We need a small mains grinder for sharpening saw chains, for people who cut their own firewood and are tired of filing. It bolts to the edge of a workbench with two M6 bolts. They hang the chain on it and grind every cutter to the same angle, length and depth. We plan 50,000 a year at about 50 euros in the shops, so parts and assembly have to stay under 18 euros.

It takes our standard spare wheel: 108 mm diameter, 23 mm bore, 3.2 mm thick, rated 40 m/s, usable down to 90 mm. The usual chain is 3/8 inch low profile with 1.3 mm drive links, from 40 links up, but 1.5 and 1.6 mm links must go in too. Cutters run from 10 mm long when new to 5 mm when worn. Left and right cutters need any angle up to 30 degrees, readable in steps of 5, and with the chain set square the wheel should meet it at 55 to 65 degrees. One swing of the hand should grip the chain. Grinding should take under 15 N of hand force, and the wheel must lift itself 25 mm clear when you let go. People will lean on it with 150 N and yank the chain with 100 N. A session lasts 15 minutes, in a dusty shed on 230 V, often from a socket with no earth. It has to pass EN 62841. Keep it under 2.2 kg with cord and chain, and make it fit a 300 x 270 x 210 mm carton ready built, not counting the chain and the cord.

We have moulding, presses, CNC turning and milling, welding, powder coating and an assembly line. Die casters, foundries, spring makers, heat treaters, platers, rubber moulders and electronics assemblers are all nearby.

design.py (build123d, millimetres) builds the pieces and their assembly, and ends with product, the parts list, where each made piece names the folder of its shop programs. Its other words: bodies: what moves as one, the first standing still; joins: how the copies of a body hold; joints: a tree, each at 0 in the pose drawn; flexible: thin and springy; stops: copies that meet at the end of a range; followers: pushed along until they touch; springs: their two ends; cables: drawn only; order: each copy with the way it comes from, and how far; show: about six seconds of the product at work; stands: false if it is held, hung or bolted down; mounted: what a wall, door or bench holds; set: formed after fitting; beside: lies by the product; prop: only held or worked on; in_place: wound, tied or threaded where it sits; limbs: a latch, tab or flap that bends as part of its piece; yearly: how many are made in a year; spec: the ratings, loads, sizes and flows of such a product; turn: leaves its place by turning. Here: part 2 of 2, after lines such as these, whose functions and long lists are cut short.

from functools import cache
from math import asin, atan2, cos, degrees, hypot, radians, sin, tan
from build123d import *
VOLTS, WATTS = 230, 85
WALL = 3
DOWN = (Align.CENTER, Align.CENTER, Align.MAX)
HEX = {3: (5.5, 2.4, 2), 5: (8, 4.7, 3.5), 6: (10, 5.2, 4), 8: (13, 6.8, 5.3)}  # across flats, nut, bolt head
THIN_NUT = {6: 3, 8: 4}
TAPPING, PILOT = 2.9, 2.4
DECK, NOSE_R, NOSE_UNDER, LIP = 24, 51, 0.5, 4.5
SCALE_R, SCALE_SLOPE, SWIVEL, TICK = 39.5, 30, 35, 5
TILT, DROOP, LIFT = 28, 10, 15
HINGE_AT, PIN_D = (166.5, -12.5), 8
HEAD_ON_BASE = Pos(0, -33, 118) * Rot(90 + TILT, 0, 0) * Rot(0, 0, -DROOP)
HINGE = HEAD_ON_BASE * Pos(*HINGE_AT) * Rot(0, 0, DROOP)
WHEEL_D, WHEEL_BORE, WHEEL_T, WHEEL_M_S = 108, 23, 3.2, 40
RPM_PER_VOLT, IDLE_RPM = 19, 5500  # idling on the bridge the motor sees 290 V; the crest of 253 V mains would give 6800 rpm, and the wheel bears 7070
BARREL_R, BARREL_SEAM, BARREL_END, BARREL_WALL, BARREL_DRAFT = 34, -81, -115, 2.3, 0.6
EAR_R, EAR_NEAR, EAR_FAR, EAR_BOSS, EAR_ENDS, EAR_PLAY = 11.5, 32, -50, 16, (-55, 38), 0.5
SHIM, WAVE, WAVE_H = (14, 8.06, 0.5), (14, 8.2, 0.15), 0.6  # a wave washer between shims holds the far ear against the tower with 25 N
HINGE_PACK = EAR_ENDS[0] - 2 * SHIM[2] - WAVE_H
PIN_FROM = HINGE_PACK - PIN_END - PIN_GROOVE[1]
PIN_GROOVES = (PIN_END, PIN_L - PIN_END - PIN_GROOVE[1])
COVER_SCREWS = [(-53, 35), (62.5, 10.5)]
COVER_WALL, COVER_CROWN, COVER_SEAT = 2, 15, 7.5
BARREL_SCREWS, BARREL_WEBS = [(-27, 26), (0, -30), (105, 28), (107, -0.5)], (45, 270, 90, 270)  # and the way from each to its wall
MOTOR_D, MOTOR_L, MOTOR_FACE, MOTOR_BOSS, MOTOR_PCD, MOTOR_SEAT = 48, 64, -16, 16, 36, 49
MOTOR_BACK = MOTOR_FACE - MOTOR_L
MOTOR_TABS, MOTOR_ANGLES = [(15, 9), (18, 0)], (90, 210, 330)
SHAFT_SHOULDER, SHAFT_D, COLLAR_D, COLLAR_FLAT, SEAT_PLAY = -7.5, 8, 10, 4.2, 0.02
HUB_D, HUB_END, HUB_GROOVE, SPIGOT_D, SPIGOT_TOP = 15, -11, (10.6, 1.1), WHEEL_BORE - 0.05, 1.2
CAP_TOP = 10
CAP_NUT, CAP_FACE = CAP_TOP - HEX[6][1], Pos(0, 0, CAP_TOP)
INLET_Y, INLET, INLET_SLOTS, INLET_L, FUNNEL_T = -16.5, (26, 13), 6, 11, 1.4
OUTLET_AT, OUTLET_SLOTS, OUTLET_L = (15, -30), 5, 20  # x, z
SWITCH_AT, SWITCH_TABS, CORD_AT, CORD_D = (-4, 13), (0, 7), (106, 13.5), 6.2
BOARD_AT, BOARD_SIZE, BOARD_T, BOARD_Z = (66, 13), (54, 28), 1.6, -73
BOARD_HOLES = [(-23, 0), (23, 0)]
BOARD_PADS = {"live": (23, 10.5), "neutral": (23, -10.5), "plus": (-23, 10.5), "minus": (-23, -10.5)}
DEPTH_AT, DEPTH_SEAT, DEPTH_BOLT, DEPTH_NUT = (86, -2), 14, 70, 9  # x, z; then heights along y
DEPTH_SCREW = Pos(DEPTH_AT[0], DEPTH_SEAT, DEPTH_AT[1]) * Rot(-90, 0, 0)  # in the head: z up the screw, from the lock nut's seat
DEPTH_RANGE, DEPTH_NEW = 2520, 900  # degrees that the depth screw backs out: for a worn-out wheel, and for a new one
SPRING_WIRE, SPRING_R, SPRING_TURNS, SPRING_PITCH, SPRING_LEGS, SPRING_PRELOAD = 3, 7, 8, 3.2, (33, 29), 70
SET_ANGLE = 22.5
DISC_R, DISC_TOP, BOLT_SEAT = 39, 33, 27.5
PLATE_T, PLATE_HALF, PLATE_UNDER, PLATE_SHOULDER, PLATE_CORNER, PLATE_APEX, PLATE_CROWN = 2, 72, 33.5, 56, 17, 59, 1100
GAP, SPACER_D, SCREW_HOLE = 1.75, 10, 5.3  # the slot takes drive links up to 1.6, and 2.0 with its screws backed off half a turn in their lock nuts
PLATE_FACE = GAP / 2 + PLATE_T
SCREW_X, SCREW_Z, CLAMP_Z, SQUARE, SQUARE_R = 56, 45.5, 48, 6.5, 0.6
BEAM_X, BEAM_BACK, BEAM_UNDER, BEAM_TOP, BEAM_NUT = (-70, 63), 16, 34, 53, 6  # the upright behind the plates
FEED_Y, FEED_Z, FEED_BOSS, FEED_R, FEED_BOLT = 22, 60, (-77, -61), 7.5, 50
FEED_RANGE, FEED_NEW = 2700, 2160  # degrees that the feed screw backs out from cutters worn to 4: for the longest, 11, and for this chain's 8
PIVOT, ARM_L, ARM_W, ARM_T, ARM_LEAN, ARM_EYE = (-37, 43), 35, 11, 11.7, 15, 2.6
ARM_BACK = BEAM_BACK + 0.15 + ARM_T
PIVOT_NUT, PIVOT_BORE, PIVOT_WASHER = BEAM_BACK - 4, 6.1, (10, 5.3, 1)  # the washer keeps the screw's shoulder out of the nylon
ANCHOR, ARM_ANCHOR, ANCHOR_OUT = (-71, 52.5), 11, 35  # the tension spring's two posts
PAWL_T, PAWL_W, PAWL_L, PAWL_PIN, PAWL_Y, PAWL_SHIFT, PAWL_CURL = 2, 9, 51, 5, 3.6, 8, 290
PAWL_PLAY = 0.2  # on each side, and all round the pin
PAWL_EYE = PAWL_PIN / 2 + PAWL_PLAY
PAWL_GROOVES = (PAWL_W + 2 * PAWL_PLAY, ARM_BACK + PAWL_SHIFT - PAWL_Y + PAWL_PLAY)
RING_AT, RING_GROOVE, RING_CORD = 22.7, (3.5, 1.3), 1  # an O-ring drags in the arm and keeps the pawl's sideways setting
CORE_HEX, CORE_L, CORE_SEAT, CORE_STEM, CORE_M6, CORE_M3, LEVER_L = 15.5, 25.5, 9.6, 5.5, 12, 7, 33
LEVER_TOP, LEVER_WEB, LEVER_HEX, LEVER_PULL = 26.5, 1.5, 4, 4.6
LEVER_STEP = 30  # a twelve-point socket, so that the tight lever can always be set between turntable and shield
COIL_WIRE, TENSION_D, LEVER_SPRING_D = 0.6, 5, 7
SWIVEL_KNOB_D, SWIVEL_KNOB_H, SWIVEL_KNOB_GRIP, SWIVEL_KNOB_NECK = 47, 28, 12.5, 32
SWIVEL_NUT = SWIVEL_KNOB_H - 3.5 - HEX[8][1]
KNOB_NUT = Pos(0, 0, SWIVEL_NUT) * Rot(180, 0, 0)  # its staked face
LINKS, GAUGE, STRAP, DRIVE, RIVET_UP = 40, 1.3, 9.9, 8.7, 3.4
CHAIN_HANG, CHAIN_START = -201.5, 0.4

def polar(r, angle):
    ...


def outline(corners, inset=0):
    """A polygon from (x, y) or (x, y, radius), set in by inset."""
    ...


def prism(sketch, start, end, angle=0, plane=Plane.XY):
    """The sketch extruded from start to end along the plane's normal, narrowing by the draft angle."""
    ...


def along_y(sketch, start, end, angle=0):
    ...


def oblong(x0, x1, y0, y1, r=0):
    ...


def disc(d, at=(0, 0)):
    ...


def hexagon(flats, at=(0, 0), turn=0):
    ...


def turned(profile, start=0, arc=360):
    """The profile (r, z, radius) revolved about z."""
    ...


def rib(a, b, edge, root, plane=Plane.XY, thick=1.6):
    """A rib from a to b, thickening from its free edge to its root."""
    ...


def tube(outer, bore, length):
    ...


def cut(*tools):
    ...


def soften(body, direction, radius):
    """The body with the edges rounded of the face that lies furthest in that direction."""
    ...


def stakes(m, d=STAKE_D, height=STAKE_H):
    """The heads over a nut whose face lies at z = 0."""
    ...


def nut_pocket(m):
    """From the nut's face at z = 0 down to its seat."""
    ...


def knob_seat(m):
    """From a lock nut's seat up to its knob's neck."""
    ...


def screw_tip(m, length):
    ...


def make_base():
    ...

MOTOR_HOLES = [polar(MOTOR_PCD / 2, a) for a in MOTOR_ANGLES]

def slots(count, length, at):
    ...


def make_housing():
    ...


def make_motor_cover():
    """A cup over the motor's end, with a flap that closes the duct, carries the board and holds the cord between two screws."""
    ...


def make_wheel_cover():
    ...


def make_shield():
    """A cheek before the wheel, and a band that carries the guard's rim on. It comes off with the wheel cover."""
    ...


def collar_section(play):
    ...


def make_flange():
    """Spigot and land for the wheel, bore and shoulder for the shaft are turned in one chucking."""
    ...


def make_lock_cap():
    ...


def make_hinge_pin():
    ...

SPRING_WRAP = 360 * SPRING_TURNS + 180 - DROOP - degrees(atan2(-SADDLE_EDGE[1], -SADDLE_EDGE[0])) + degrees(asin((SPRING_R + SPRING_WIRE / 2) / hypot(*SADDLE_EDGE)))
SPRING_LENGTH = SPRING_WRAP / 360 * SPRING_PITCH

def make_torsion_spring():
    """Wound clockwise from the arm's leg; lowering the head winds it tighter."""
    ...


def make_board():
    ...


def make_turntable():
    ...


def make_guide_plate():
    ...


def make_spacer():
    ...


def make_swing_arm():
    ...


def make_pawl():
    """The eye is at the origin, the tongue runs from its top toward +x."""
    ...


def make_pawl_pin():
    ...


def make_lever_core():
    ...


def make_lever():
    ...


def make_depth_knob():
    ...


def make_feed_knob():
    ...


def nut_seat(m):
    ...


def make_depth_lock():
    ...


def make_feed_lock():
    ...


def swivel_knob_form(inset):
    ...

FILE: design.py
@cache
def make_swivel_knob():
    with BuildPart() as room:
        add(swivel_knob_form(2.5))
        cut(prism(disc(19), SWIVEL_NUT, SWIVEL_KNOB_H, -1), *[rib(polar(8, a), polar(25, a), SWIVEL_NUT, SWIVEL_KNOB_H) for a in (60, 180, 300)])
    with BuildPart() as knob:
        add(swivel_knob_form(0))
        cut(room.part, KNOB_NUT * nut_pocket(8), prism(disc(8.4), 0, SWIVEL_KNOB_H))
        add([KNOB_NUT * head for head in stakes(8)])
    return knob.part


# ---------------------------------------------------------------- bought parts
def shank(d, length):
    return turned([(0, 0), (0, -length), (d / 2 - 0.6, -length), (d / 2, 0.6 - length), (d / 2, 0)])

def hex_head(m, height):
    flats, edge = HEX[m][0], min(0.1 * m + 0.02, 0.8)
    return prism(hexagon(flats), 0, height) & turned([(0, 0), (flats / 2, 0), (0.58 * flats, edge), (0.58 * flats, height - edge), (flats / 2, height), (0, height)])


@cache
def make_bolt(m, length):
    return hex_head(m, HEX[m][2]) + shank(m, length)


@cache
def make_nut(m, height=None):
    return hex_head(m, height or HEX[m][1]) - prism(disc(m), 0, 10)


def make_plate_nut():  # ISO 7040 M5
    return make_nut(5) + turned([(2.5, 4.7), (3.75, 4.7), (3.2, 6.2), (2.5, 6.2)])


@cache
def make_screw(d, length, head, height, slot=False):
    """A pan head with a cross recess or a slot; a tapping screw has a point."""
    with BuildPart() as screw:
        add(turned([(0, 0), (head / 2, 0), (head / 2, height, 0.55 * height), (0, height)]))
        add(turned([(0, 0), (0, -length), (0.3, -length), (d / 2, 0.8 * d - length), (d / 2, 0)]) if d == TAPPING else shank(d, length))
        arm = oblong(-head, head, -0.6, 0.6) if slot else oblong(-0.27 * head, 0.27 * head, -0.06 * head, 0.06 * head)
        cut(prism(arm if slot else arm + Rot(0, 0, 90) * arm, height / 2, height))
    return screw.part


@cache
def make_clip(groove, outer, thick):
    return prism(disc(outer) - disc(groove) - outline([(0, -0.4 * groove), (outer, -0.9 * groove), (outer, 0.9 * groove), (0, 0.4 * groove)]), 0, thick)


def make_wave_washer():
    wave = (WAVE_H - WAVE[2]) / 2
    rims = [Edge.make_spline([(*polar(d / 2, a), wave + wave * cos(radians(3 * a))) for a in range(0, 360, 10)], periodic=True) for d in WAVE[:2]]
    with BuildPart() as washer:
        extrude(Face.make_surface_from_curves(*rims), amount=WAVE[2], dir=(0, 0, 1))
    return washer.part


def make_carriage_bolt():  # DIN 603 M6 x 16
    with BuildPart() as bolt:
        with Locations((0, 0, -7.4)):
            Sphere(10.9)
        split(bisect_by=Plane.XY)
        Box(6, 6, 4, align=DOWN)
        Cylinder(2.67, 5, align=DOWN)
        add(Pos(0, 0, -5) * shank(6, 11))
    return bolt.part


def make_shoulder_screw():  # ISO 7379 6 x 12
    with BuildPart() as screw:
        add(turned([(0, -2.4), (1.93, -2.4), (1.93, 0), (3, 0), (3, 12), (5, 12), (5, 16.5, 0.4), (0, 16.5)]))
        add(Pos(0, 0, -2.4) * shank(5, 7.1))
        cut(prism(hexagon(3), 14.1, 16.5))
    return screw.part


def make_wheel():
    return turned([(WHEEL_BORE / 2, -WHEEL_T / 2), (WHEEL_D / 2, -WHEEL_T / 2, 1.55), (WHEEL_D / 2, WHEEL_T / 2, 1.55), (WHEEL_BORE / 2, WHEEL_T / 2)])


def make_motor():
    with BuildPart() as motor:
        add(turned([(0, MOTOR_BACK - 4), (8, MOTOR_BACK - 4, 1), (8, MOTOR_BACK), (MOTOR_D / 2, MOTOR_BACK, 1), (MOTOR_D / 2, MOTOR_FACE, 1.5),
                    (MOTOR_BOSS / 2, MOTOR_FACE), (MOTOR_BOSS / 2, MOTOR_FACE + 3), (0, MOTOR_FACE + 3)]))
        add([prism(oblong(x - 2, x + 2, y - 0.3, y + 0.3), MOTOR_BACK, MOTOR_BACK - 6) for x, y in MOTOR_TABS])
        cut(prism(disc(10.1), MOTOR_BACK + 2, 0), *[prism(disc(4, at), MOTOR_FACE, MOTOR_FACE - 7) for at in MOTOR_HOLES])
        cut(prism(slots(4, 9, (0, INLET_Y)), MOTOR_BACK, MOTOR_BACK + 2))  # the fan's inlet and outlet
        cut(along_y(slots(3, 10, (OUTLET_AT[0] - 2, OUTLET_AT[1])), -MOTOR_D / 2, 0) - prism(disc(MOTOR_D - 4), MOTOR_BACK, MOTOR_FACE))
    return motor.part


def make_motor_shaft():
    """A collar with a flat and a ground seat for the flange, then M6 for the cap."""
    with BuildPart() as shaft:
        add(prism(disc(COLLAR_D), MOTOR_BACK + 2.1, HUB_END - 1))
        add(prism(collar_section(0), HUB_END - 1, SHAFT_SHOULDER))
        add(soften(prism(disc(SHAFT_D - SEAT_PLAY), SHAFT_SHOULDER, 0.5), (0, 0, 1), 0.4))
        add(Pos(0, 0, 0.5) * Rot(180, 0, 0) * shank(6, CAP_TOP + 0.5))
    return shaft.part


def make_switch():  # rocker switch 21 x 15
    with BuildPart() as switch:
        add(prism(oblong(-10.5, 10.5, -7.5, 7.5, 1), 0, 2))
        Box(18.9, 12.7, 12.5, align=DOWN)
        add(prism(outline([(9.4, -0.8), (-9.4, -0.8), (-10.15, -2.9), (-9.4, -8), (9.4, -8), (10.15, -2.9)]), -2.9, 2.9, plane=Plane.XZ))
        add([prism(oblong(x - 0.4, x + 0.4, -2.4, 2.4), -12.5, -20) for x in SWITCH_TABS])
        cut(prism(oblong(-8.45, 8.45, -5.65, 5.65), -4.6, 2), prism(disc(1.3, (0, 1)), -6.1, 6.1, plane=Plane.XZ))
    return switch.part


def make_rocker():
    with BuildPart() as rocker:
        add(prism(disc(16.6) & outline([(0, 1.3), (-8.3, 2.8), (-8.3, -2), (8.3, -2), (8.3, 2.8)]), -5.5, 5.5, plane=Plane.XZ))
        add(prism(disc(1.2), -6.05, 6.05, plane=Plane.XZ))
    return Pos(0, 0, 1) * Rot(0, -10, 0) * rocker.part


def make_bushing():  # strain relief for a hole of 11.1 x 10
    with BuildPart() as bushing:
        add(turned([(3, -9), (4.65, -9), (6.05, -2.5), (5.45, -2.5), (5.45, 0), (3, 0)]) & prism(oblong(-9, 9, -4.9, 4.9), -9, 0))
        add(prism((disc(14.1) & oblong(-9, 9, -6.2, 6.2)) - disc(6), 0, 6))
    return bushing.part


def make_plug():  # CEE 7/16
    with BuildPart() as plug:
        for z, w, flat, h in ((0, 17.6, 13, 6.85), (19, 17.6, 13, 6.85), (34, 8.5, 5.5, 5)):
            with BuildSketch(Plane.XY.offset(z)):
                add(outline([(-w, 0, 2), (-flat, -h, 2), (flat, -h, 2), (w, 0, 2), (flat, h, 2), (-flat, h, 2)]))
        loft(ruled=True)
        add(prism(disc(9.5), 34, 52, 2))
        add([soften(prism(disc(4, (x, 0)), 0, -19), (0, 0, -1), 1.4) for x in (-9.3, 9.3)])
    return plug.part


def chain_rivets():
    """Where the rivets lie: over the plates, down both sides and round the bottom of the loop."""
    half, shoulder = PLATE_HALF + 4, PLATE_SHOULDER + RIVET_UP - 0.15
    side = [(half, CHAIN_HANG, half - 0.1), (half, shoulder, PLATE_CORNER + 1)]
    loop = outline([*side, (0, PLATE_APEX + RIVET_UP, PLATE_CROWN), *[(-x, z, r) for x, z, r in side[::-1]]]).wire()
    start = loop.param_at_point(loop.closest_points(Vertex(0, 100, 0))[0])
    step = (1 if loop.tangent_at(start).X > 0 else -1) / (LINKS * (STRAP + DRIVE))
    return [loop @ ((start + step * (CHAIN_START + k // 2 * (STRAP + DRIVE) + k % 2 * STRAP)) % 1) for k in range(2 * LINKS + 1)]

def make_chain():
    """The workpiece: 3/8 inch low-profile chain, a cutter on every second link, left and right in turn."""
    under = [(-3.9, 0), (-2, -RIVET_UP), (0.6, -RIVET_UP), (3.4, -2.4), (STRAP - 3.4, -2.4), (STRAP - 0.6, -RIVET_UP), (STRAP + 2, -RIVET_UP), (STRAP + 3.9, 0)]
    strap = outline(under + [(x, -y) for x, y in under[-2:0:-1]])
    cutter = outline(under + [(STRAP + 3.6, 4.6), (STRAP + 1, 5.8), (STRAP - 0.3, 5.8), (STRAP - 0.8, 2.2, 1.5), (2.4, 2.2, 1), (4, 6), (-3.4, 5.4)])
    tang = [(DRIVE + 3.5, 2), (DRIVE, 3.2), (0, 3.2), (-3, 1.5), (-3, -2), (3.5, -7.4), (6.8, -7.8), (6.2, -5.6, 1), (DRIVE + 0.5, -4.2), (DRIVE + 3.5, -1.5)]
    drives = [prism(outline(c), -GAUGE / 2, GAUGE / 2) for c in (tang[:2] + [(3.5, 5.6, 3), (-0.3, 5.8)] + tang[2:], tang)]
    side, outer = GAUGE / 2, GAUGE / 2 + 1.3
    tooth = outline([(-3.4, -0.6), (3.6, -0.6), (4.9, 2.8), (-3.4, 2.4)])
    rivets = [soften(soften(prism(disc(4.4, (x, 0)), -2.6, 2.6), (0, 0, 1), 0.5), (0, 0, -1), 0.5) for x in (0, STRAP)]
    plain = prism(strap, side, outer).fuse(prism(strap, -side, -outer), *rivets)
    near = prism(cutter, side, outer).fuse(prism(strap, -side, -outer), prism(tooth, -5.3, -6.3, plane=Plane.XZ), *rivets)
    links = [near, drives[0], plain, drives[1], near.mirror(Plane.XY), drives[0], plain, drives[1]]
    at = chain_rivets()
    placed = [Pos(a) * Rot(0, 0, degrees(atan2(b.Y - a.Y, b.X - a.X))) * links[k % 8] for k, (a, b) in enumerate(zip(at, at[1:]))]
    return placed[0].fuse(*placed[1:])


# ---------------------------------------------------------------- places
BENCH = Pos(0, 0, 208)  # the chain hangs down to z = 0
HEAD = BENCH * HEAD_ON_BASE
VISE = BENCH * Rot(0, 0, SET_ANGLE - 90)


def front(x, y, z):
    """In the vise, with z toward the front."""
    return VISE * Pos(x, y, z) * Rot(90, 0, 0)


def spot(place, *at):
    return [round(v, 3) for v in (place * Pos(*at)).position]


def way(place, *direction):
    return [round(v, 5) for v in (place * Pos(*direction)).position - place.position]


FLIP = Rot(180, 0, 0)
DEPTH = HEAD * DEPTH_SCREW
FEED = VISE * Pos(FEED_BOSS[0], FEED_Y, FEED_Z) * Rot(0, -90, 0)
CLAMP = front(0, -PLATE_FACE, CLAMP_Z)
SWING = front(PIVOT[0], ARM_BACK, PIVOT[1]) * Rot(0, 0, ARM_LEAN)
PAWL_AT = Vector(PIVOT) + Vector(polar(ARM_L, 90 + ARM_LEAN))
PAWL_REST = Vector(BEAM_X[0] + 1.2, BEAM_TOP - 1) - PAWL_AT  # swung back, the pawl lies on the beam's corner
PAWL_BACK = 360 + degrees(atan2(PAWL_REST.Y, PAWL_REST.X) - asin((PAWL_EYE + PAWL_T + 1) / PAWL_REST.length))
PAWL_WORK = round(PAWL_BACK + 26)
PAWL_OVER = PAWL_WORK + 4.5  # beside the chain it falls onto the beam
PAWL = front(PAWL_AT.X, PAWL_Y + PAWL_W, PAWL_AT.Y)
PAWL_PIN_AT = front(PAWL_AT.X, PAWL_Y - PAWL_PLAY, PAWL_AT.Y) * FLIP
POSTS = [Vector(ANCHOR), Vector(PIVOT) + Vector(polar(ARM_ANCHOR, 90 + ARM_LEAN))]
TENSION_L = round((POSTS[1] - POSTS[0]).length - TAPPING, 2)
TENSION = front(ANCHOR[0], ANCHOR_OUT - 2.6, ANCHOR[1]) * Rot(0, 0, degrees(atan2(POSTS[1].Y - POSTS[0].Y, POSTS[1].X - POSTS[0].X))) * Pos(TAPPING / 2, 0, 0) * Rot(0, 90, 0)
SQUEEZE, BOW_X, LEVER_SET = GAP - GAUGE, SCREW_X - SPACER_D / 2, 5 * LEVER_STEP  # between the spacers the lever bows the plates onto the drive links
TIGHT = round(-360 * SQUEEZE)
LEVER_SPRING_L = CORE_L - CORE_HEX - LEVER_WEB
TORSION = HEAD * Pos(*HINGE_AT, -SPRING_LENGTH - 4) * Rot(0, 0, 90)
KNOB = BENCH * Pos(0, 0, NOSE_UNDER - SWIVEL_KNOB_H) * Rot(0, 0, 20)
SWITCH = HEAD * Pos(*SWITCH_AT, BARREL_END) * FLIP
BUSHING = HEAD * Pos(*CORD_AT, BARREL_SEAM - BARREL_WALL) * FLIP
BOARD = HEAD * Pos(*BOARD_AT, BOARD_Z)
PLUG = BENCH * Pos(270, 150, 6.85) * Rot(0, 0, -50) * Rot(90, 0, 0)
PLUNGE = round(degrees(DEPTH_NEW / 360 * 1.25 / (HINGE_AT[0] - DEPTH_AT[0] + 3.4)), 2)


def make_tension_spring():
    return tube(TENSION_D, TENSION_D - 2 * COIL_WIRE, TENSION_L)


def make_lever_spring():
    return tube(LEVER_SPRING_D, LEVER_SPRING_D - 2 * COIL_WIRE, LEVER_SPRING_L)


if __name__ == "__main__":
    plate, spacer, pin_clip, pawl_clip = make_guide_plate(), make_spacer(), make_clip(7, 14, 0.9), make_clip(4, 9, 0.7)
    tapping, long = (make_screw(TAPPING, length, 5.5, 2.4) for length in (9.5, 13))
    assembly = Compound(children=[
        BENCH * make_base(),  # Base-1
        HEAD * Pos(*HINGE_AT, PIN_FROM) * make_hinge_pin(),  # Hinge pin-1
        *[HEAD * Pos(*HINGE_AT, PIN_FROM + z + 0.05) * Rot(0, 0, -30) * pin_clip for z in PIN_GROOVES],  # Hinge clip
        *[HEAD * Pos(*HINGE_AT, z) * tube(*SHIM) for z in (EAR_ENDS[0] - SHIM[2], HINGE_PACK)],  # Hinge shim
        HEAD * Pos(*HINGE_AT, HINGE_PACK + SHIM[2]) * make_wave_washer(),  # Wave washer-1
        TORSION * make_torsion_spring(),  # Torsion spring-1
        HEAD * make_housing(),  # Housing-1
        HEAD * make_motor(),  # Motor-1
        HEAD * make_motor_shaft(),  # Motor shaft-1
        *[HEAD * Pos(*at, MOTOR_FACE + WALL) * make_screw(4, 8, 8, 3.1) for at in MOTOR_HOLES],  # Motor screw
        HEAD * make_motor_cover(),  # Motor cover-1
        *[HEAD * Pos(*at, BARREL_SEAM - BARREL_WALL) * FLIP * tapping for at in BARREL_SCREWS],  # Motor cover screw
        SWITCH * make_switch(),  # Switch-1
        SWITCH * make_rocker(),  # Rocker-1
        BUSHING * make_bushing(),  # Strain relief-1
        PLUG * make_plug(),  # Plug-1
        BOARD * make_board(),  # Board-1
        *[BOARD * Pos(*at, BOARD_T) * tapping for at in BOARD_HOLES],  # Board screw
        HEAD * make_flange(),  # Flange-1
        HEAD * make_wheel(),  # Wheel-1
        HEAD * make_lock_cap(),  # Lock cap-1
        HEAD * Pos(0, 0, CAP_NUT) * make_nut(6),  # Cap nut-1
        HEAD * make_shield(),  # Shield-1
        HEAD * make_wheel_cover(),  # Wheel cover-1
        *[HEAD * Pos(*at, COVER_SEAT) * tapping for at in COVER_SCREWS],  # Wheel cover screw
        DEPTH * Pos(0, 0, DEPTH_NUT - DEPTH_SEAT) * FLIP * make_nut(8),  # Arm nut-1
        DEPTH * Pos(0, 0, screw_tip(8, 0)) * make_bolt(8, DEPTH_BOLT),  # Depth screw-1
        DEPTH * Pos(0, 0, knob_seat(8)) * Rot(0, 0, 240) * make_depth_knob(),  # Depth knob-1
        DEPTH * Rot(0, 0, 180) * make_depth_lock(),  # Depth lock-1
        DEPTH * Pos(0, 0, nut_seat(8)) * make_nut(8, THIN_NUT[8]),  # Depth lock insert-1
        VISE * make_turntable(),  # Turntable-1
        VISE * Pos(0, 0, BOLT_SEAT) * make_bolt(8, 40),  # Centre bolt-1
        KNOB * make_swivel_knob(),  # Swivel knob-1
        KNOB * Pos(0, 0, SWIVEL_NUT) * make_nut(8),  # Knob nut-1
        *[front(0, y, 0) * plate for y in (PLATE_FACE, -GAP / 2)],  # Guide plate
        *[front(x, GAP / 2, SCREW_Z) * spacer for x in (-SCREW_X, SCREW_X)],  # Spacer
        *[front(x, -PLATE_FACE, SCREW_Z) * make_screw(5, 16, 9.5, 3.7) for x in (-SCREW_X, SCREW_X)],  # Plate screw
        *[front(x, BEAM_NUT, SCREW_Z) * FLIP * Rot(0, 0, 30) * make_plate_nut() for x in (-SCREW_X, SCREW_X)],  # Plate nut
        front(0, PLATE_FACE, CLAMP_Z) * FLIP * make_carriage_bolt(),  # Clamp bolt-1
        CLAMP * make_lever_core(),  # Lever core-1
        CLAMP * make_lever(),  # Lever-1
        CLAMP * Pos(0, 0, CORE_HEX + LEVER_WEB) * make_lever_spring(),  # Lever spring-1
        CLAMP * Pos(0, 0, CORE_L) * Rot(0, 0, 90) * make_screw(3, 6, 8, 1.8, slot=True),  # Lever screw-1
        SWING * make_swing_arm(),  # Swing arm-1
        front(PIVOT[0], BEAM_BACK, PIVOT[1]) * tube(*PIVOT_WASHER),  # Pivot washer-1
        front(PIVOT[0], BEAM_BACK, PIVOT[1]) * FLIP * make_shoulder_screw(),  # Pivot screw-1
        front(PIVOT[0], PIVOT_NUT, PIVOT[1]) * Rot(0, 0, 30) * make_nut(5),  # Pivot nut-1
        PAWL_PIN_AT * make_pawl_pin(),  # Pawl pin-1
        *[PAWL_PIN_AT * Pos(0, 0, z + 0.025) * pawl_clip for z in PAWL_GROOVES],  # Pawl clip
        PAWL_PIN_AT * Pos(0, 0, RING_AT) * Torus((RING_GROOVE[0] + RING_CORD) / 2, RING_CORD / 2),  # Drag ring-1
        PAWL * Rot(0, 0, PAWL_BACK) * make_pawl(),  # Pawl-1
        *[front(p.X, ANCHOR_OUT, p.Y) * FLIP * long for p in POSTS],  # Spring post
        TENSION * make_tension_spring(),  # Tension spring-1
        FEED * Pos(0, 0, FEED_BOSS[0] - FEED_BOSS[1]) * make_nut(6),  # Feed nut-1
        FEED * Pos(0, 0, screw_tip(6, 0)) * make_bolt(6, FEED_BOLT),  # Feed screw-1
        FEED * Pos(0, 0, knob_seat(6)) * make_feed_knob(),  # Feed knob-1
        FEED * make_feed_lock(),  # Feed lock-1
        FEED * Pos(0, 0, nut_seat(6)) * make_nut(6, THIN_NUT[6]),  # Feed lock insert-1
        front(0, SQUEEZE / 2, 0) * make_chain(),  # Chain-1
    ])

BLUE, BLACK, GREY, ZINC, DARK = "#17508f plastic", "#1a222b plastic", "#8d9694 plastic", "zinc steel", "blackened steel"
NYLON, MAINS_NYLON = "PA6-GF30", "PA6-GF30 V0"
MADE = {"Base": ("PP-GF30", BLUE), "Housing": (MAINS_NYLON, BLUE), "Motor cover": (MAINS_NYLON, BLUE), "Wheel cover": (NYLON, BLACK), "Shield": ("PC", "clear"),
        "Flange": ("aluminium A380", "aluminium"), "Lock cap": (NYLON, BLACK), "Turntable": (NYLON, BLACK), "Swing arm": (NYLON, GREY), "Lever": (NYLON, GREY),
        "Swivel knob": (NYLON, GREY), "Depth knob": (NYLON, GREY), "Depth lock": (NYLON, GREY), "Feed knob": (NYLON, GREY), "Feed lock": (NYLON, GREY),
        "Guide plate": ("steel C45", ZINC), "Spacer": ("steel DC01", ZINC), "Pawl": ("steel DC01", ZINC),
        "Hinge pin": ("free-cutting steel 11SMnPb30", ZINC), "Pawl pin": ("cold-heading steel C10C", ZINC), "Lever core": ("free-cutting steel 11SMnPb30", ZINC),
        "Torsion spring": ("spring steel", DARK), "Tension spring": ("spring steel", DARK), "Lever spring": ("spring steel", DARK), "Board": ("FR4", "green")}
STAKED = {"Housing": "Arm nut", "Wheel cover": "Shield", "Lock cap": "Cap nut", "Swivel knob": "Knob nut", "Turntable": "Feed nut"}
STANDARD = {"Motor screw": "ISO7045 M4x8",  # bought with a nylon locking patch on the thread
            "Pawl clip": "DIN6799 4", "Motor cover screw": "TAPPING 2.9x9.5", "Wheel cover screw": "TAPPING 2.9x9.5", "Board screw": "TAPPING 2.9x9.5", "Spring post": "TAPPING 2.9x13",
            "Cap nut": "ISO4032 M6", "Arm nut": "ISO4032 M8", "Knob nut": "ISO4032 M8", "Plate nut": "ISO7040 M5", "Pivot nut": "ISO4032 M5", "Pivot washer": "ISO7089 M5", "Feed nut": "ISO4032 M6",
            "Depth lock insert": "ISO4035 M8", "Feed lock insert": "ISO4035 M6", "Drag ring": "ORING 3.5x1"}
MOTOR = (f"permanent-magnet motor for rectified mains {VOLTS} V {WATTS} W, {RPM_PER_VOLT} rpm a volt, {IDLE_RPM} rpm idling, 20 minutes duty, "
         f"built-in fan, self-holding thermal cut-out 130 C, double insulated, ball bearings, {MOTOR_D} x {MOTOR_L}")
ROCKER = "snap-in mains rocker switch 250 V 6 A, single pole, for a cut-out of 19.2 x 13"


def thread(male, d, pitch, start, end, at=(0, 0)):
    return {"male": male, "d": d, "pitch": pitch, "from": [*at, start], "to": [*at, end]}


def unit(name, material, finish, grams, *threads):
    return {"bought": name, "material": material, "finish": finish, "grams": grams, **({"threads": list(threads)} if threads else {})}


def joint(name, kind, on, place, axis=(0, 0, 1), **words):
    """A joint about or along an axis of the place; it moves the body of its own name."""
    return {"name": name, "type": kind, "on": on, "moves": name, "at": spot(place, 0, 0, 0), "axis": way(place, *axis), **words}


def copies(name, count):
    return [f"{name}-{k + 1}" for k in range(count)]


def put(names, place=Location(), direction=(0, 0, 1), travel=30):
    return {"put": [names] if isinstance(names, str) else names, "from": way(place, *direction), "travel": travel}


def group(name, first, *steps):
    return {"group": name, "steps": [{"put": [first] if isinstance(first, str) else first}, *steps]}


def wire(colour, *points):
    """A core inside the head, through (place, point, direction)."""
    return {"d": 2, "finish": f"{colour} plastic", "through": [["head", spot(place, *at), way(place, *direction)] for place, at, direction in points]}


IN, OUT = (0, 0, -1), (0, 0, 1)
AHEAD, BEHIND = (0, -1, 0), (0, 1, 0)
PADS = {name: (BOARD, (*at, BOARD_T)) for name, at in BOARD_PADS.items()}
BOWS = {"left bow": -1, "right bow": 1}
LEG_TIPS = [spot(TORSION, SPRING_R, SPRING_LEGS[0], 0), spot(TORSION * Rot(0, 0, -SPRING_WRAP), SPRING_R, -SPRING_LEGS[1], SPRING_LENGTH)]

product = {
    "name": "Saw chain sharpener",
    "yearly": 50000,
    "pieces": {
        **{name: {"folder": name.lower().replace(" ", "_"), "material": material, "finish": finish, **({"set": True} if name in STAKED else {})} for name, (material, finish) in MADE.items()},
        **{name: {"bought": size} for name, size in STANDARD.items()},
        "Lever core": {"folder": "lever_core", "material": MADE["Lever core"][0], "finish": ZINC, "threads": [thread(False, 6, 1, 0, CORE_M6), thread(False, 3, 0.5, CORE_L - CORE_M3, CORE_L)]},
        "Depth screw": {"bought": f"ISO4017 M8x{DEPTH_BOLT}", "finish": DARK},
        "Feed screw": {"bought": f"ISO4017 M6x{FEED_BOLT}", "finish": DARK},
        "Centre bolt": {"bought": "ISO4017 M8x40", "finish": DARK},
        "Hinge clip": {"bought": "DIN6799 7", "finish": ZINC},
        "Hinge shim": unit("shim ring 8 x 14 x 0.5, steel, DIN 988", "steel strip, cold rolled", "steel", 0.4),
        "Wave washer": {**unit("wave spring washer 8 x 14 x 0.15, for 8 mm shaft, 25 N", "spring steel", "bright steel", 0.12), "flexible": True},
        "Plate screw": {"bought": "ISO7045 M5x16", "finish": DARK},
        "Lever screw": unit("slotted screw with large head DIN 921 M3 x 6", "steel", DARK, 0.9, thread(True, 3, 0.5, -6, 0)),
        "Clamp bolt": unit("carriage bolt M6 x 16, DIN 603, class 4.6, zinc plated", "steel", ZINC, 6.2, thread(True, 6, 1, -16, -5)),
        "Pivot screw": unit("shoulder screw 6 x 12, M5, ISO 7379, 12.9, thread with locking patch", "alloy steel 12.9", DARK, 6.4, thread(True, 5, 0.8, -9.5, -2.4)),
        "Motor": unit(MOTOR, "steel", ZINC, 460, *[thread(False, 4, 0.7, MOTOR_FACE - 7, MOTOR_FACE, at) for at in MOTOR_HOLES]),
        "Motor shaft": unit(MOTOR, "steel", "steel", 50, thread(True, 6, 1, 0.5, CAP_TOP + 1)),
        "Wheel": unit(f"grinding wheel {WHEEL_D} x {WHEEL_BORE} x {WHEEL_T}, aluminium oxide, {WHEEL_M_S} m/s", "aluminium oxide", "#5d6f68 paint", 62),
        "Switch": unit(ROCKER, "pa66", "black plastic", 2.8),
        "Rocker": unit(ROCKER, "pa66", "black plastic", 0.9),
        "Strain relief": unit("strain relief bushing, hole 11.1 x 10, round cord 6", "pa6", "black plastic", 1.2),
        "Plug": unit("mains plug CEE 7/16 250 V 2.5 A, moulded on 1.5 m of cord 2 x 0.75 mm2", "pvc", "black plastic", 96),
        "Chain": {**unit("saw chain 3/8 inch low profile, 1.3 gauge, 40 drive links", "steel", "#6b7371 steel", 145), "prop": True},
    },
    "bodies": {
        "frame": ["Base-1"],
        "head": ["Housing-1", "Motor-1", "Motor cover-1", "Switch-1", "Strain relief-1", "Board-1", "Shield-1", "Wheel cover-1", "Arm nut-1", *copies("Motor screw", 3),
                 *copies("Motor cover screw", 4), *copies("Board screw", 2), *copies("Wheel cover screw", 2)],
        "spindle": ["Motor shaft-1", "Flange-1", "Wheel-1", "Lock cap-1", "Cap nut-1"],
        "switch": ["Rocker-1"],
        "depth": ["Depth screw-1", "Depth knob-1"],
        "depth lock": ["Depth lock-1", "Depth lock insert-1"],
        "swivel": ["Turntable-1", "Centre bolt-1", "Clamp bolt-1", "Pivot screw-1", "Pivot washer-1", "Pivot nut-1", "Feed nut-1", "Spring post-1", "Tension spring-1", "Chain-1",
                   *copies("Guide plate", 2), *copies("Spacer", 2), *copies("Plate screw", 2), *copies("Plate nut", 2)],
        "swivel lock": ["Swivel knob-1", "Knob nut-1"],
        "clamp": ["Lever core-1", "Lever screw-1", "Lever spring-1"],
        "lever": ["Lever-1"],
        "feed": ["Feed screw-1", "Feed knob-1"],
        "feed lock": ["Feed lock-1", "Feed lock insert-1"],
        "swing": ["Swing arm-1", "Spring post-2"],
        "pawl shift": ["Pawl pin-1", "Drag ring-1", *copies("Pawl clip", 2)],
        "pawl": ["Pawl-1"],
    },
    "joins": [["Depth knob-1", "Depth screw-1", "overmould"], ["Depth lock-1", "Depth lock insert-1", "overmould"],
              ["Feed knob-1", "Feed screw-1", "overmould"], ["Feed lock-1", "Feed lock insert-1", "overmould"],
              *[[f"{piece}-1", f"{nut}-1", "stake"] for piece, nut in STAKED.items()], ["Hinge pin-1", "Base-1", "press"],
              ["Switch-1", "Motor cover-1", "snap"], ["Strain relief-1", "Motor cover-1", "snap"], ["Chain-1", "Guide plate-1", "rests"], ["Chain-1", "Guide plate-2", "rests"]],

    "joints": [
        joint("head", "hinge", "frame", BENCH * HINGE, IN, range=[-PLUNGE, LIFT], after={"depth": DEPTH_NEW, "swivel": -2 * SET_ANGLE}, holds_by="hand"),
        joint("spindle", "hinge", "head", HEAD),  # it runs anticlockwise, seen from the cap: the sparks fly to the rear and the cap tightens
        joint("switch", "hinge", "head", SWITCH * Pos(0, 0, 1), BEHIND, range=[0, 20]),
        # The four hand screws' ranges are those of use; turned further, they come off their threads
        joint("depth", "screw", "head", DEPTH, pitch=1.25, range=[0, DEPTH_RANGE], after={"depth lock": 90}, holds_by=["Depth lock-1", "Housing-1"]),
        joint("depth lock", "screw", "depth", DEPTH, pitch=1.25, range=[-DEPTH_RANGE, 90], after={"depth": DEPTH_RANGE}),
        joint("swivel", "hinge", "frame", VISE, range=[-SWIVEL - SET_ANGLE, SWIVEL - SET_ANGLE], after={"swivel lock": 90}, holds_by=["Turntable-1", "Base-1"]),  # it ends where the lug meets its slot's ends
        joint("swivel lock", "screw", "swivel", VISE, IN, pitch=1.25, range=[0, 360]),
        joint("clamp", "screw", "swivel", CLAMP, pitch=1, range=[TIGHT, 45], after={"head": LIFT, "lever.turn": LEVER_SET}, holds_by=["Lever core-1", "Guide plate-2"]),
        joint("lever", "turn-slide", "clamp", CLAMP, range={"slide": [0, LEVER_PULL], "turn": [0, 180]}, after={"head": LIFT, "lever.slide": LEVER_PULL}),
        joint("feed", "screw", "swivel", FEED, pitch=1, range=[0, FEED_RANGE], after={"feed lock": 90, "pawl": PAWL_WORK - 10}, holds_by=["Feed lock-1", "Turntable-1"]),
        joint("feed lock", "screw", "feed", FEED, pitch=1, range=[-FEED_RANGE, 90], after={"feed": FEED_RANGE, "pawl": PAWL_WORK - 10}),
        joint("swing", "hinge", "swivel", SWING, range=[0, 17]),
        joint("pawl shift", "slide", "swing", PAWL, range=[0, PAWL_SHIFT], after={"pawl": PAWL_WORK, "feed": FEED_NEW}, holds_by=["Drag ring-1", "Swing arm-1"]),
        joint("pawl", "hinge", "pawl shift", PAWL, IN, range=[0, PAWL_OVER], after={"head": LIFT}, holds_by="hand"),
    ],
    "stops": [{"joint": "head", "at": -PLUNGE, "between": ["Depth screw-1", "Base-1"]}, {"joint": "head", "at": LIFT, "between": ["Housing-1", "Base-1"]},
              {"joint": "pawl shift", "at": 0, "between": ["Pawl clip-1", "Swing arm-1"]}, {"joint": "pawl shift", "at": PAWL_SHIFT, "between": ["Pawl clip-2", "Swing arm-1"]},
              {"joint": "pawl", "at": 0, "between": ["Pawl-1", "Turntable-1"]}, {"joint": "lever.slide", "at": 0, "between": ["Lever-1", "Lever core-1"]},
              {"joint": "lever.slide", "at": LEVER_PULL, "between": ["Lever-1", "Lever screw-1"]}],
    "limbs": [  # the rear plate bows too, and takes half of the stroke
        {"name": name, "of": "Guide plate-2", "box": [[min(0, k * BOW_X), PLATE_UNDER - 1, -1], [max(0, k * BOW_X), PLATE_APEX + 1, PLATE_T + 1]],
         "at": spot(VISE, k * BOW_X, -GAP / 2, CLAMP_Z), "axis": [0, 0, -k], "range": [0, round(degrees(SQUEEZE / BOW_X), 2)]} for name, k in BOWS.items()],
    "followers": [{"joint": "swing", "between": ["Swing arm-1", "Feed screw-1"], "toward": 1},
                  *[{"joint": name, "between": [name, "Lever core-1"], "toward": -1} for name in BOWS]],
    "springs": [{"copy": "Torsion spring-1", "from": ["frame", LEG_TIPS[1]], "to": ["head", LEG_TIPS[0]]},
                {"copy": "Tension spring-1", "from": ["swivel", spot(TENSION, 0, 0, 0)], "to": ["swing", spot(TENSION, 0, 0, TENSION_L)]},  # its hooks go round the posts
                {"copy": "Lever spring-1", "from": ["clamp", spot(CLAMP, 0, 0, CORE_L)], "to": ["lever", spot(CLAMP, 0, 0, CORE_HEX + LEVER_WEB)]}],
    "cables": [  # class II, without earth; the cores are soldered to the board, and their insulated receptacles on switch and motor are left out
        {"d": CORD_D, "finish": "black rubber", "through": [["head", spot(BUSHING, 0, 0, -11), way(BUSHING, *OUT)], ["head", spot(BUSHING, 0, 0, 8), way(BUSHING, *OUT)],
                                                             ["frame", spot(BENCH, 185, 70, 95), [0.5, 0, -1]], ["frame", spot(PLUG, 0, 0, 52), way(PLUG, *IN)]]},
        wire("brown", (BUSHING, (0, 0, -11), IN), (HEAD, (66, 8, -55), (-1, 0, 0)), (HEAD, (28, 4, -80), IN), (HEAD, (12, 4, -93), (-1, 0, 0)), (SWITCH, (SWITCH_TABS[0], 0, -19), AHEAD)),
        wire("brown", (SWITCH, (SWITCH_TABS[1], 0, -19), (1, 0, 0)), (HEAD, (27, 9, -80), OUT), (HEAD, (55, 18, -55), (1, 0, 0)), (HEAD, (80, 23, -56), (1, 0, 0)), (*PADS["live"], IN)),
        wire("blue", (BUSHING, (0, 0, -11), IN), (HEAD, (95, 3, -62), (-1, 0, 0)), (*PADS["neutral"], IN)),
        wire("red", (*PADS["plus"], OUT), (HEAD, (32, 18, -66), (-1, -0.5, 0)), (HEAD, (24, 14, -82), IN), (HEAD, (*MOTOR_TABS[0], MOTOR_BACK - 5), (-1, -1, 0))),
        wire("black", (*PADS["minus"], OUT), (HEAD, (34, 1, -66), (-1, 0, 0)), (HEAD, (27, -1, -82), IN), (HEAD, (*MOTOR_TABS[1], MOTOR_BACK - 5), (-1, 0, 0))),
    ],
    "order": [  # the small knobs and lock nuts aren't put on but moulded round their steel, and the plug comes with its cord
        group("cover", "Motor cover-1", put(["Switch-1", "Rocker-1"], SWITCH), put("Strain relief-1", BUSHING), put("Board-1", HEAD), put(copies("Board screw", 2), HEAD)),
        group("cap", "Lock cap-1", put("Cap nut-1", HEAD)),
        group("wheel cover", "Wheel cover-1", put("Shield-1", HEAD, IN)),
        group("depth lock", "Depth lock insert-1", put("Depth lock-1", DEPTH)),
        group("depth screw", "Depth screw-1", put("Depth knob-1", DEPTH), put("@depth lock", DEPTH, IN, 70)),
        group("head", "Housing-1", put("Arm nut-1", DEPTH, IN, 40), put(["Motor-1", "Motor shaft-1"], HEAD, IN, 100), put(copies("Motor screw", 3), HEAD),
              put("@cover", HEAD, IN), put(copies("Motor cover screw", 4), HEAD, IN, 50), put("Flange-1", HEAD), put("Wheel-1", HEAD), put("@cap", HEAD),
              put("@wheel cover", HEAD), put(copies("Wheel cover screw", 2), HEAD), put("@depth screw", DEPTH, OUT, 60)),
        group("rear plate", "Guide plate-1", put("Clamp bolt-1", VISE, BEHIND)),
        group("pawl", "Pawl pin-1", put("Pawl-1", VISE, BEHIND, 40), put("Drag ring-1", VISE, BEHIND), put("Pawl clip-1", PAWL_PIN_AT, (-1, 0, 0))),
        group("feed lock", "Feed lock insert-1", put("Feed lock-1", FEED)),
        group("feed screw", "Feed screw-1", put("Feed knob-1", FEED), put("@feed lock", FEED, IN, 50)),
        group("vise", "Turntable-1", put("Centre bolt-1", travel=70), put(copies("Plate nut", 2), VISE, IN), put("Feed nut-1", FEED, IN, 10),
              put("Pivot nut-1", VISE, AHEAD), put("Pivot washer-1", VISE, BEHIND), put("Swing arm-1", VISE, BEHIND), put("Pivot screw-1", VISE, BEHIND),
              put("@rear plate", VISE, AHEAD), put(copies("Spacer", 2), VISE, AHEAD), put("Guide plate-2", VISE, AHEAD), put(copies("Plate screw", 2), VISE, AHEAD),
              put("Lever core-1", CLAMP), put("Lever-1", CLAMP), put("Lever spring-1", CLAMP), put("Lever screw-1", CLAMP),
              put("@feed screw", FEED, OUT, 40), put("@pawl", VISE, AHEAD, 45), put("Pawl clip-2", PAWL_PIN_AT, (-1, 0, 0)),
              put(copies("Spring post", 2), VISE, BEHIND), put("Tension spring-1", VISE, BEHIND)),
        group("knob", "Swivel knob-1", put("Knob nut-1", KNOB, IN)),
        {"put": ["Base-1"]}, put("@vise", travel=50), put("@knob", KNOB, IN), put("Torsion spring-1", travel=60), put("@head", HEAD, BEHIND, 80),
        put("Hinge pin-1", HEAD, OUT, 105),  # a press holds the head down on its spring and sets the pin to depth from the far ear
        *[put(ring, HEAD, IN, 10) for ring in ("Hinge shim-1", "Wave washer-1", "Hinge shim-2")], put(copies("Hinge clip", 2), HEAD * Rot(0, 0, -30), (-1, 0, 0), 12), put("Plug-1"),
        {"put": ["Chain-1"], "in_place": "threaded"},  # the user hangs the loop over the vise while the head is up
    ],
    "show": [{"move": {"head": LIFT, "lever.slide": LEVER_PULL}, "seconds": 0.6},
             {"move": {"pawl": PAWL_WORK - 10, "lever.turn": LEVER_SET, "swivel lock": 90, "depth lock": 90, "feed lock": 90}, "seconds": 0.6},
             {"move": {"swivel": -2 * SET_ANGLE, "depth": DEPTH_NEW, "feed": FEED_NEW, "lever.slide": 0}, "seconds": 0.9},
             {"move": {"pawl": PAWL_WORK, "pawl shift": PAWL_SHIFT, "swivel lock": 0, "depth lock": -DEPTH_NEW, "feed lock": -FEED_NEW}, "seconds": 0.5},
             {"move": {"clamp": TIGHT, "switch": 20}, "seconds": 0.6},
             {"move": {"head": -PLUNGE, "spindle": 1800}, "seconds": 1.2, "steady": True},
             {"move": {"spindle": 2700}, "seconds": 0.7, "steady": True},
             {"move": {"head": LIFT, "spindle": 4320}, "seconds": 1.2, "steady": True}],
    "spec": {"volts": VOLTS, "watts": WATTS, "grams": 1860,
             "loads": [{"on": "Housing-1", "newtons": 150, "way": [0, 0, -1], "at": spot(HEAD, -47, 56, -30)}, {"joint": "head", "newton_metres": 21},
                       {"on": "Lever-1", "newtons": 100, "way": [0, 0, -1], "at": spot(CLAMP, LEVER_L - 4, 0, LEVER_TOP - 4)},
                       {"on": "Turntable-1", "newtons": 100, "way": way(VISE, *AHEAD), "at": spot(VISE, BEAM_X[1] - 3, BEAM_BACK - 1, SCREW_Z)},
                       {"on": "Pawl pin-1", "newtons": 100, "way": way(VISE, -1, 0, 0), "at": spot(PAWL, 0, 0, PAWL_W)}],
             "work": [{"drive": "head", "by": "hand", "out": "head", "travel": LIFT, "newtons": 1500}]},  # N mm about the hinge: 9 N at the wheel
    "stands": False,
    "mounted": ["Base-1"],  # bolted to the bench
    "beside": ["Plug-1"],
}
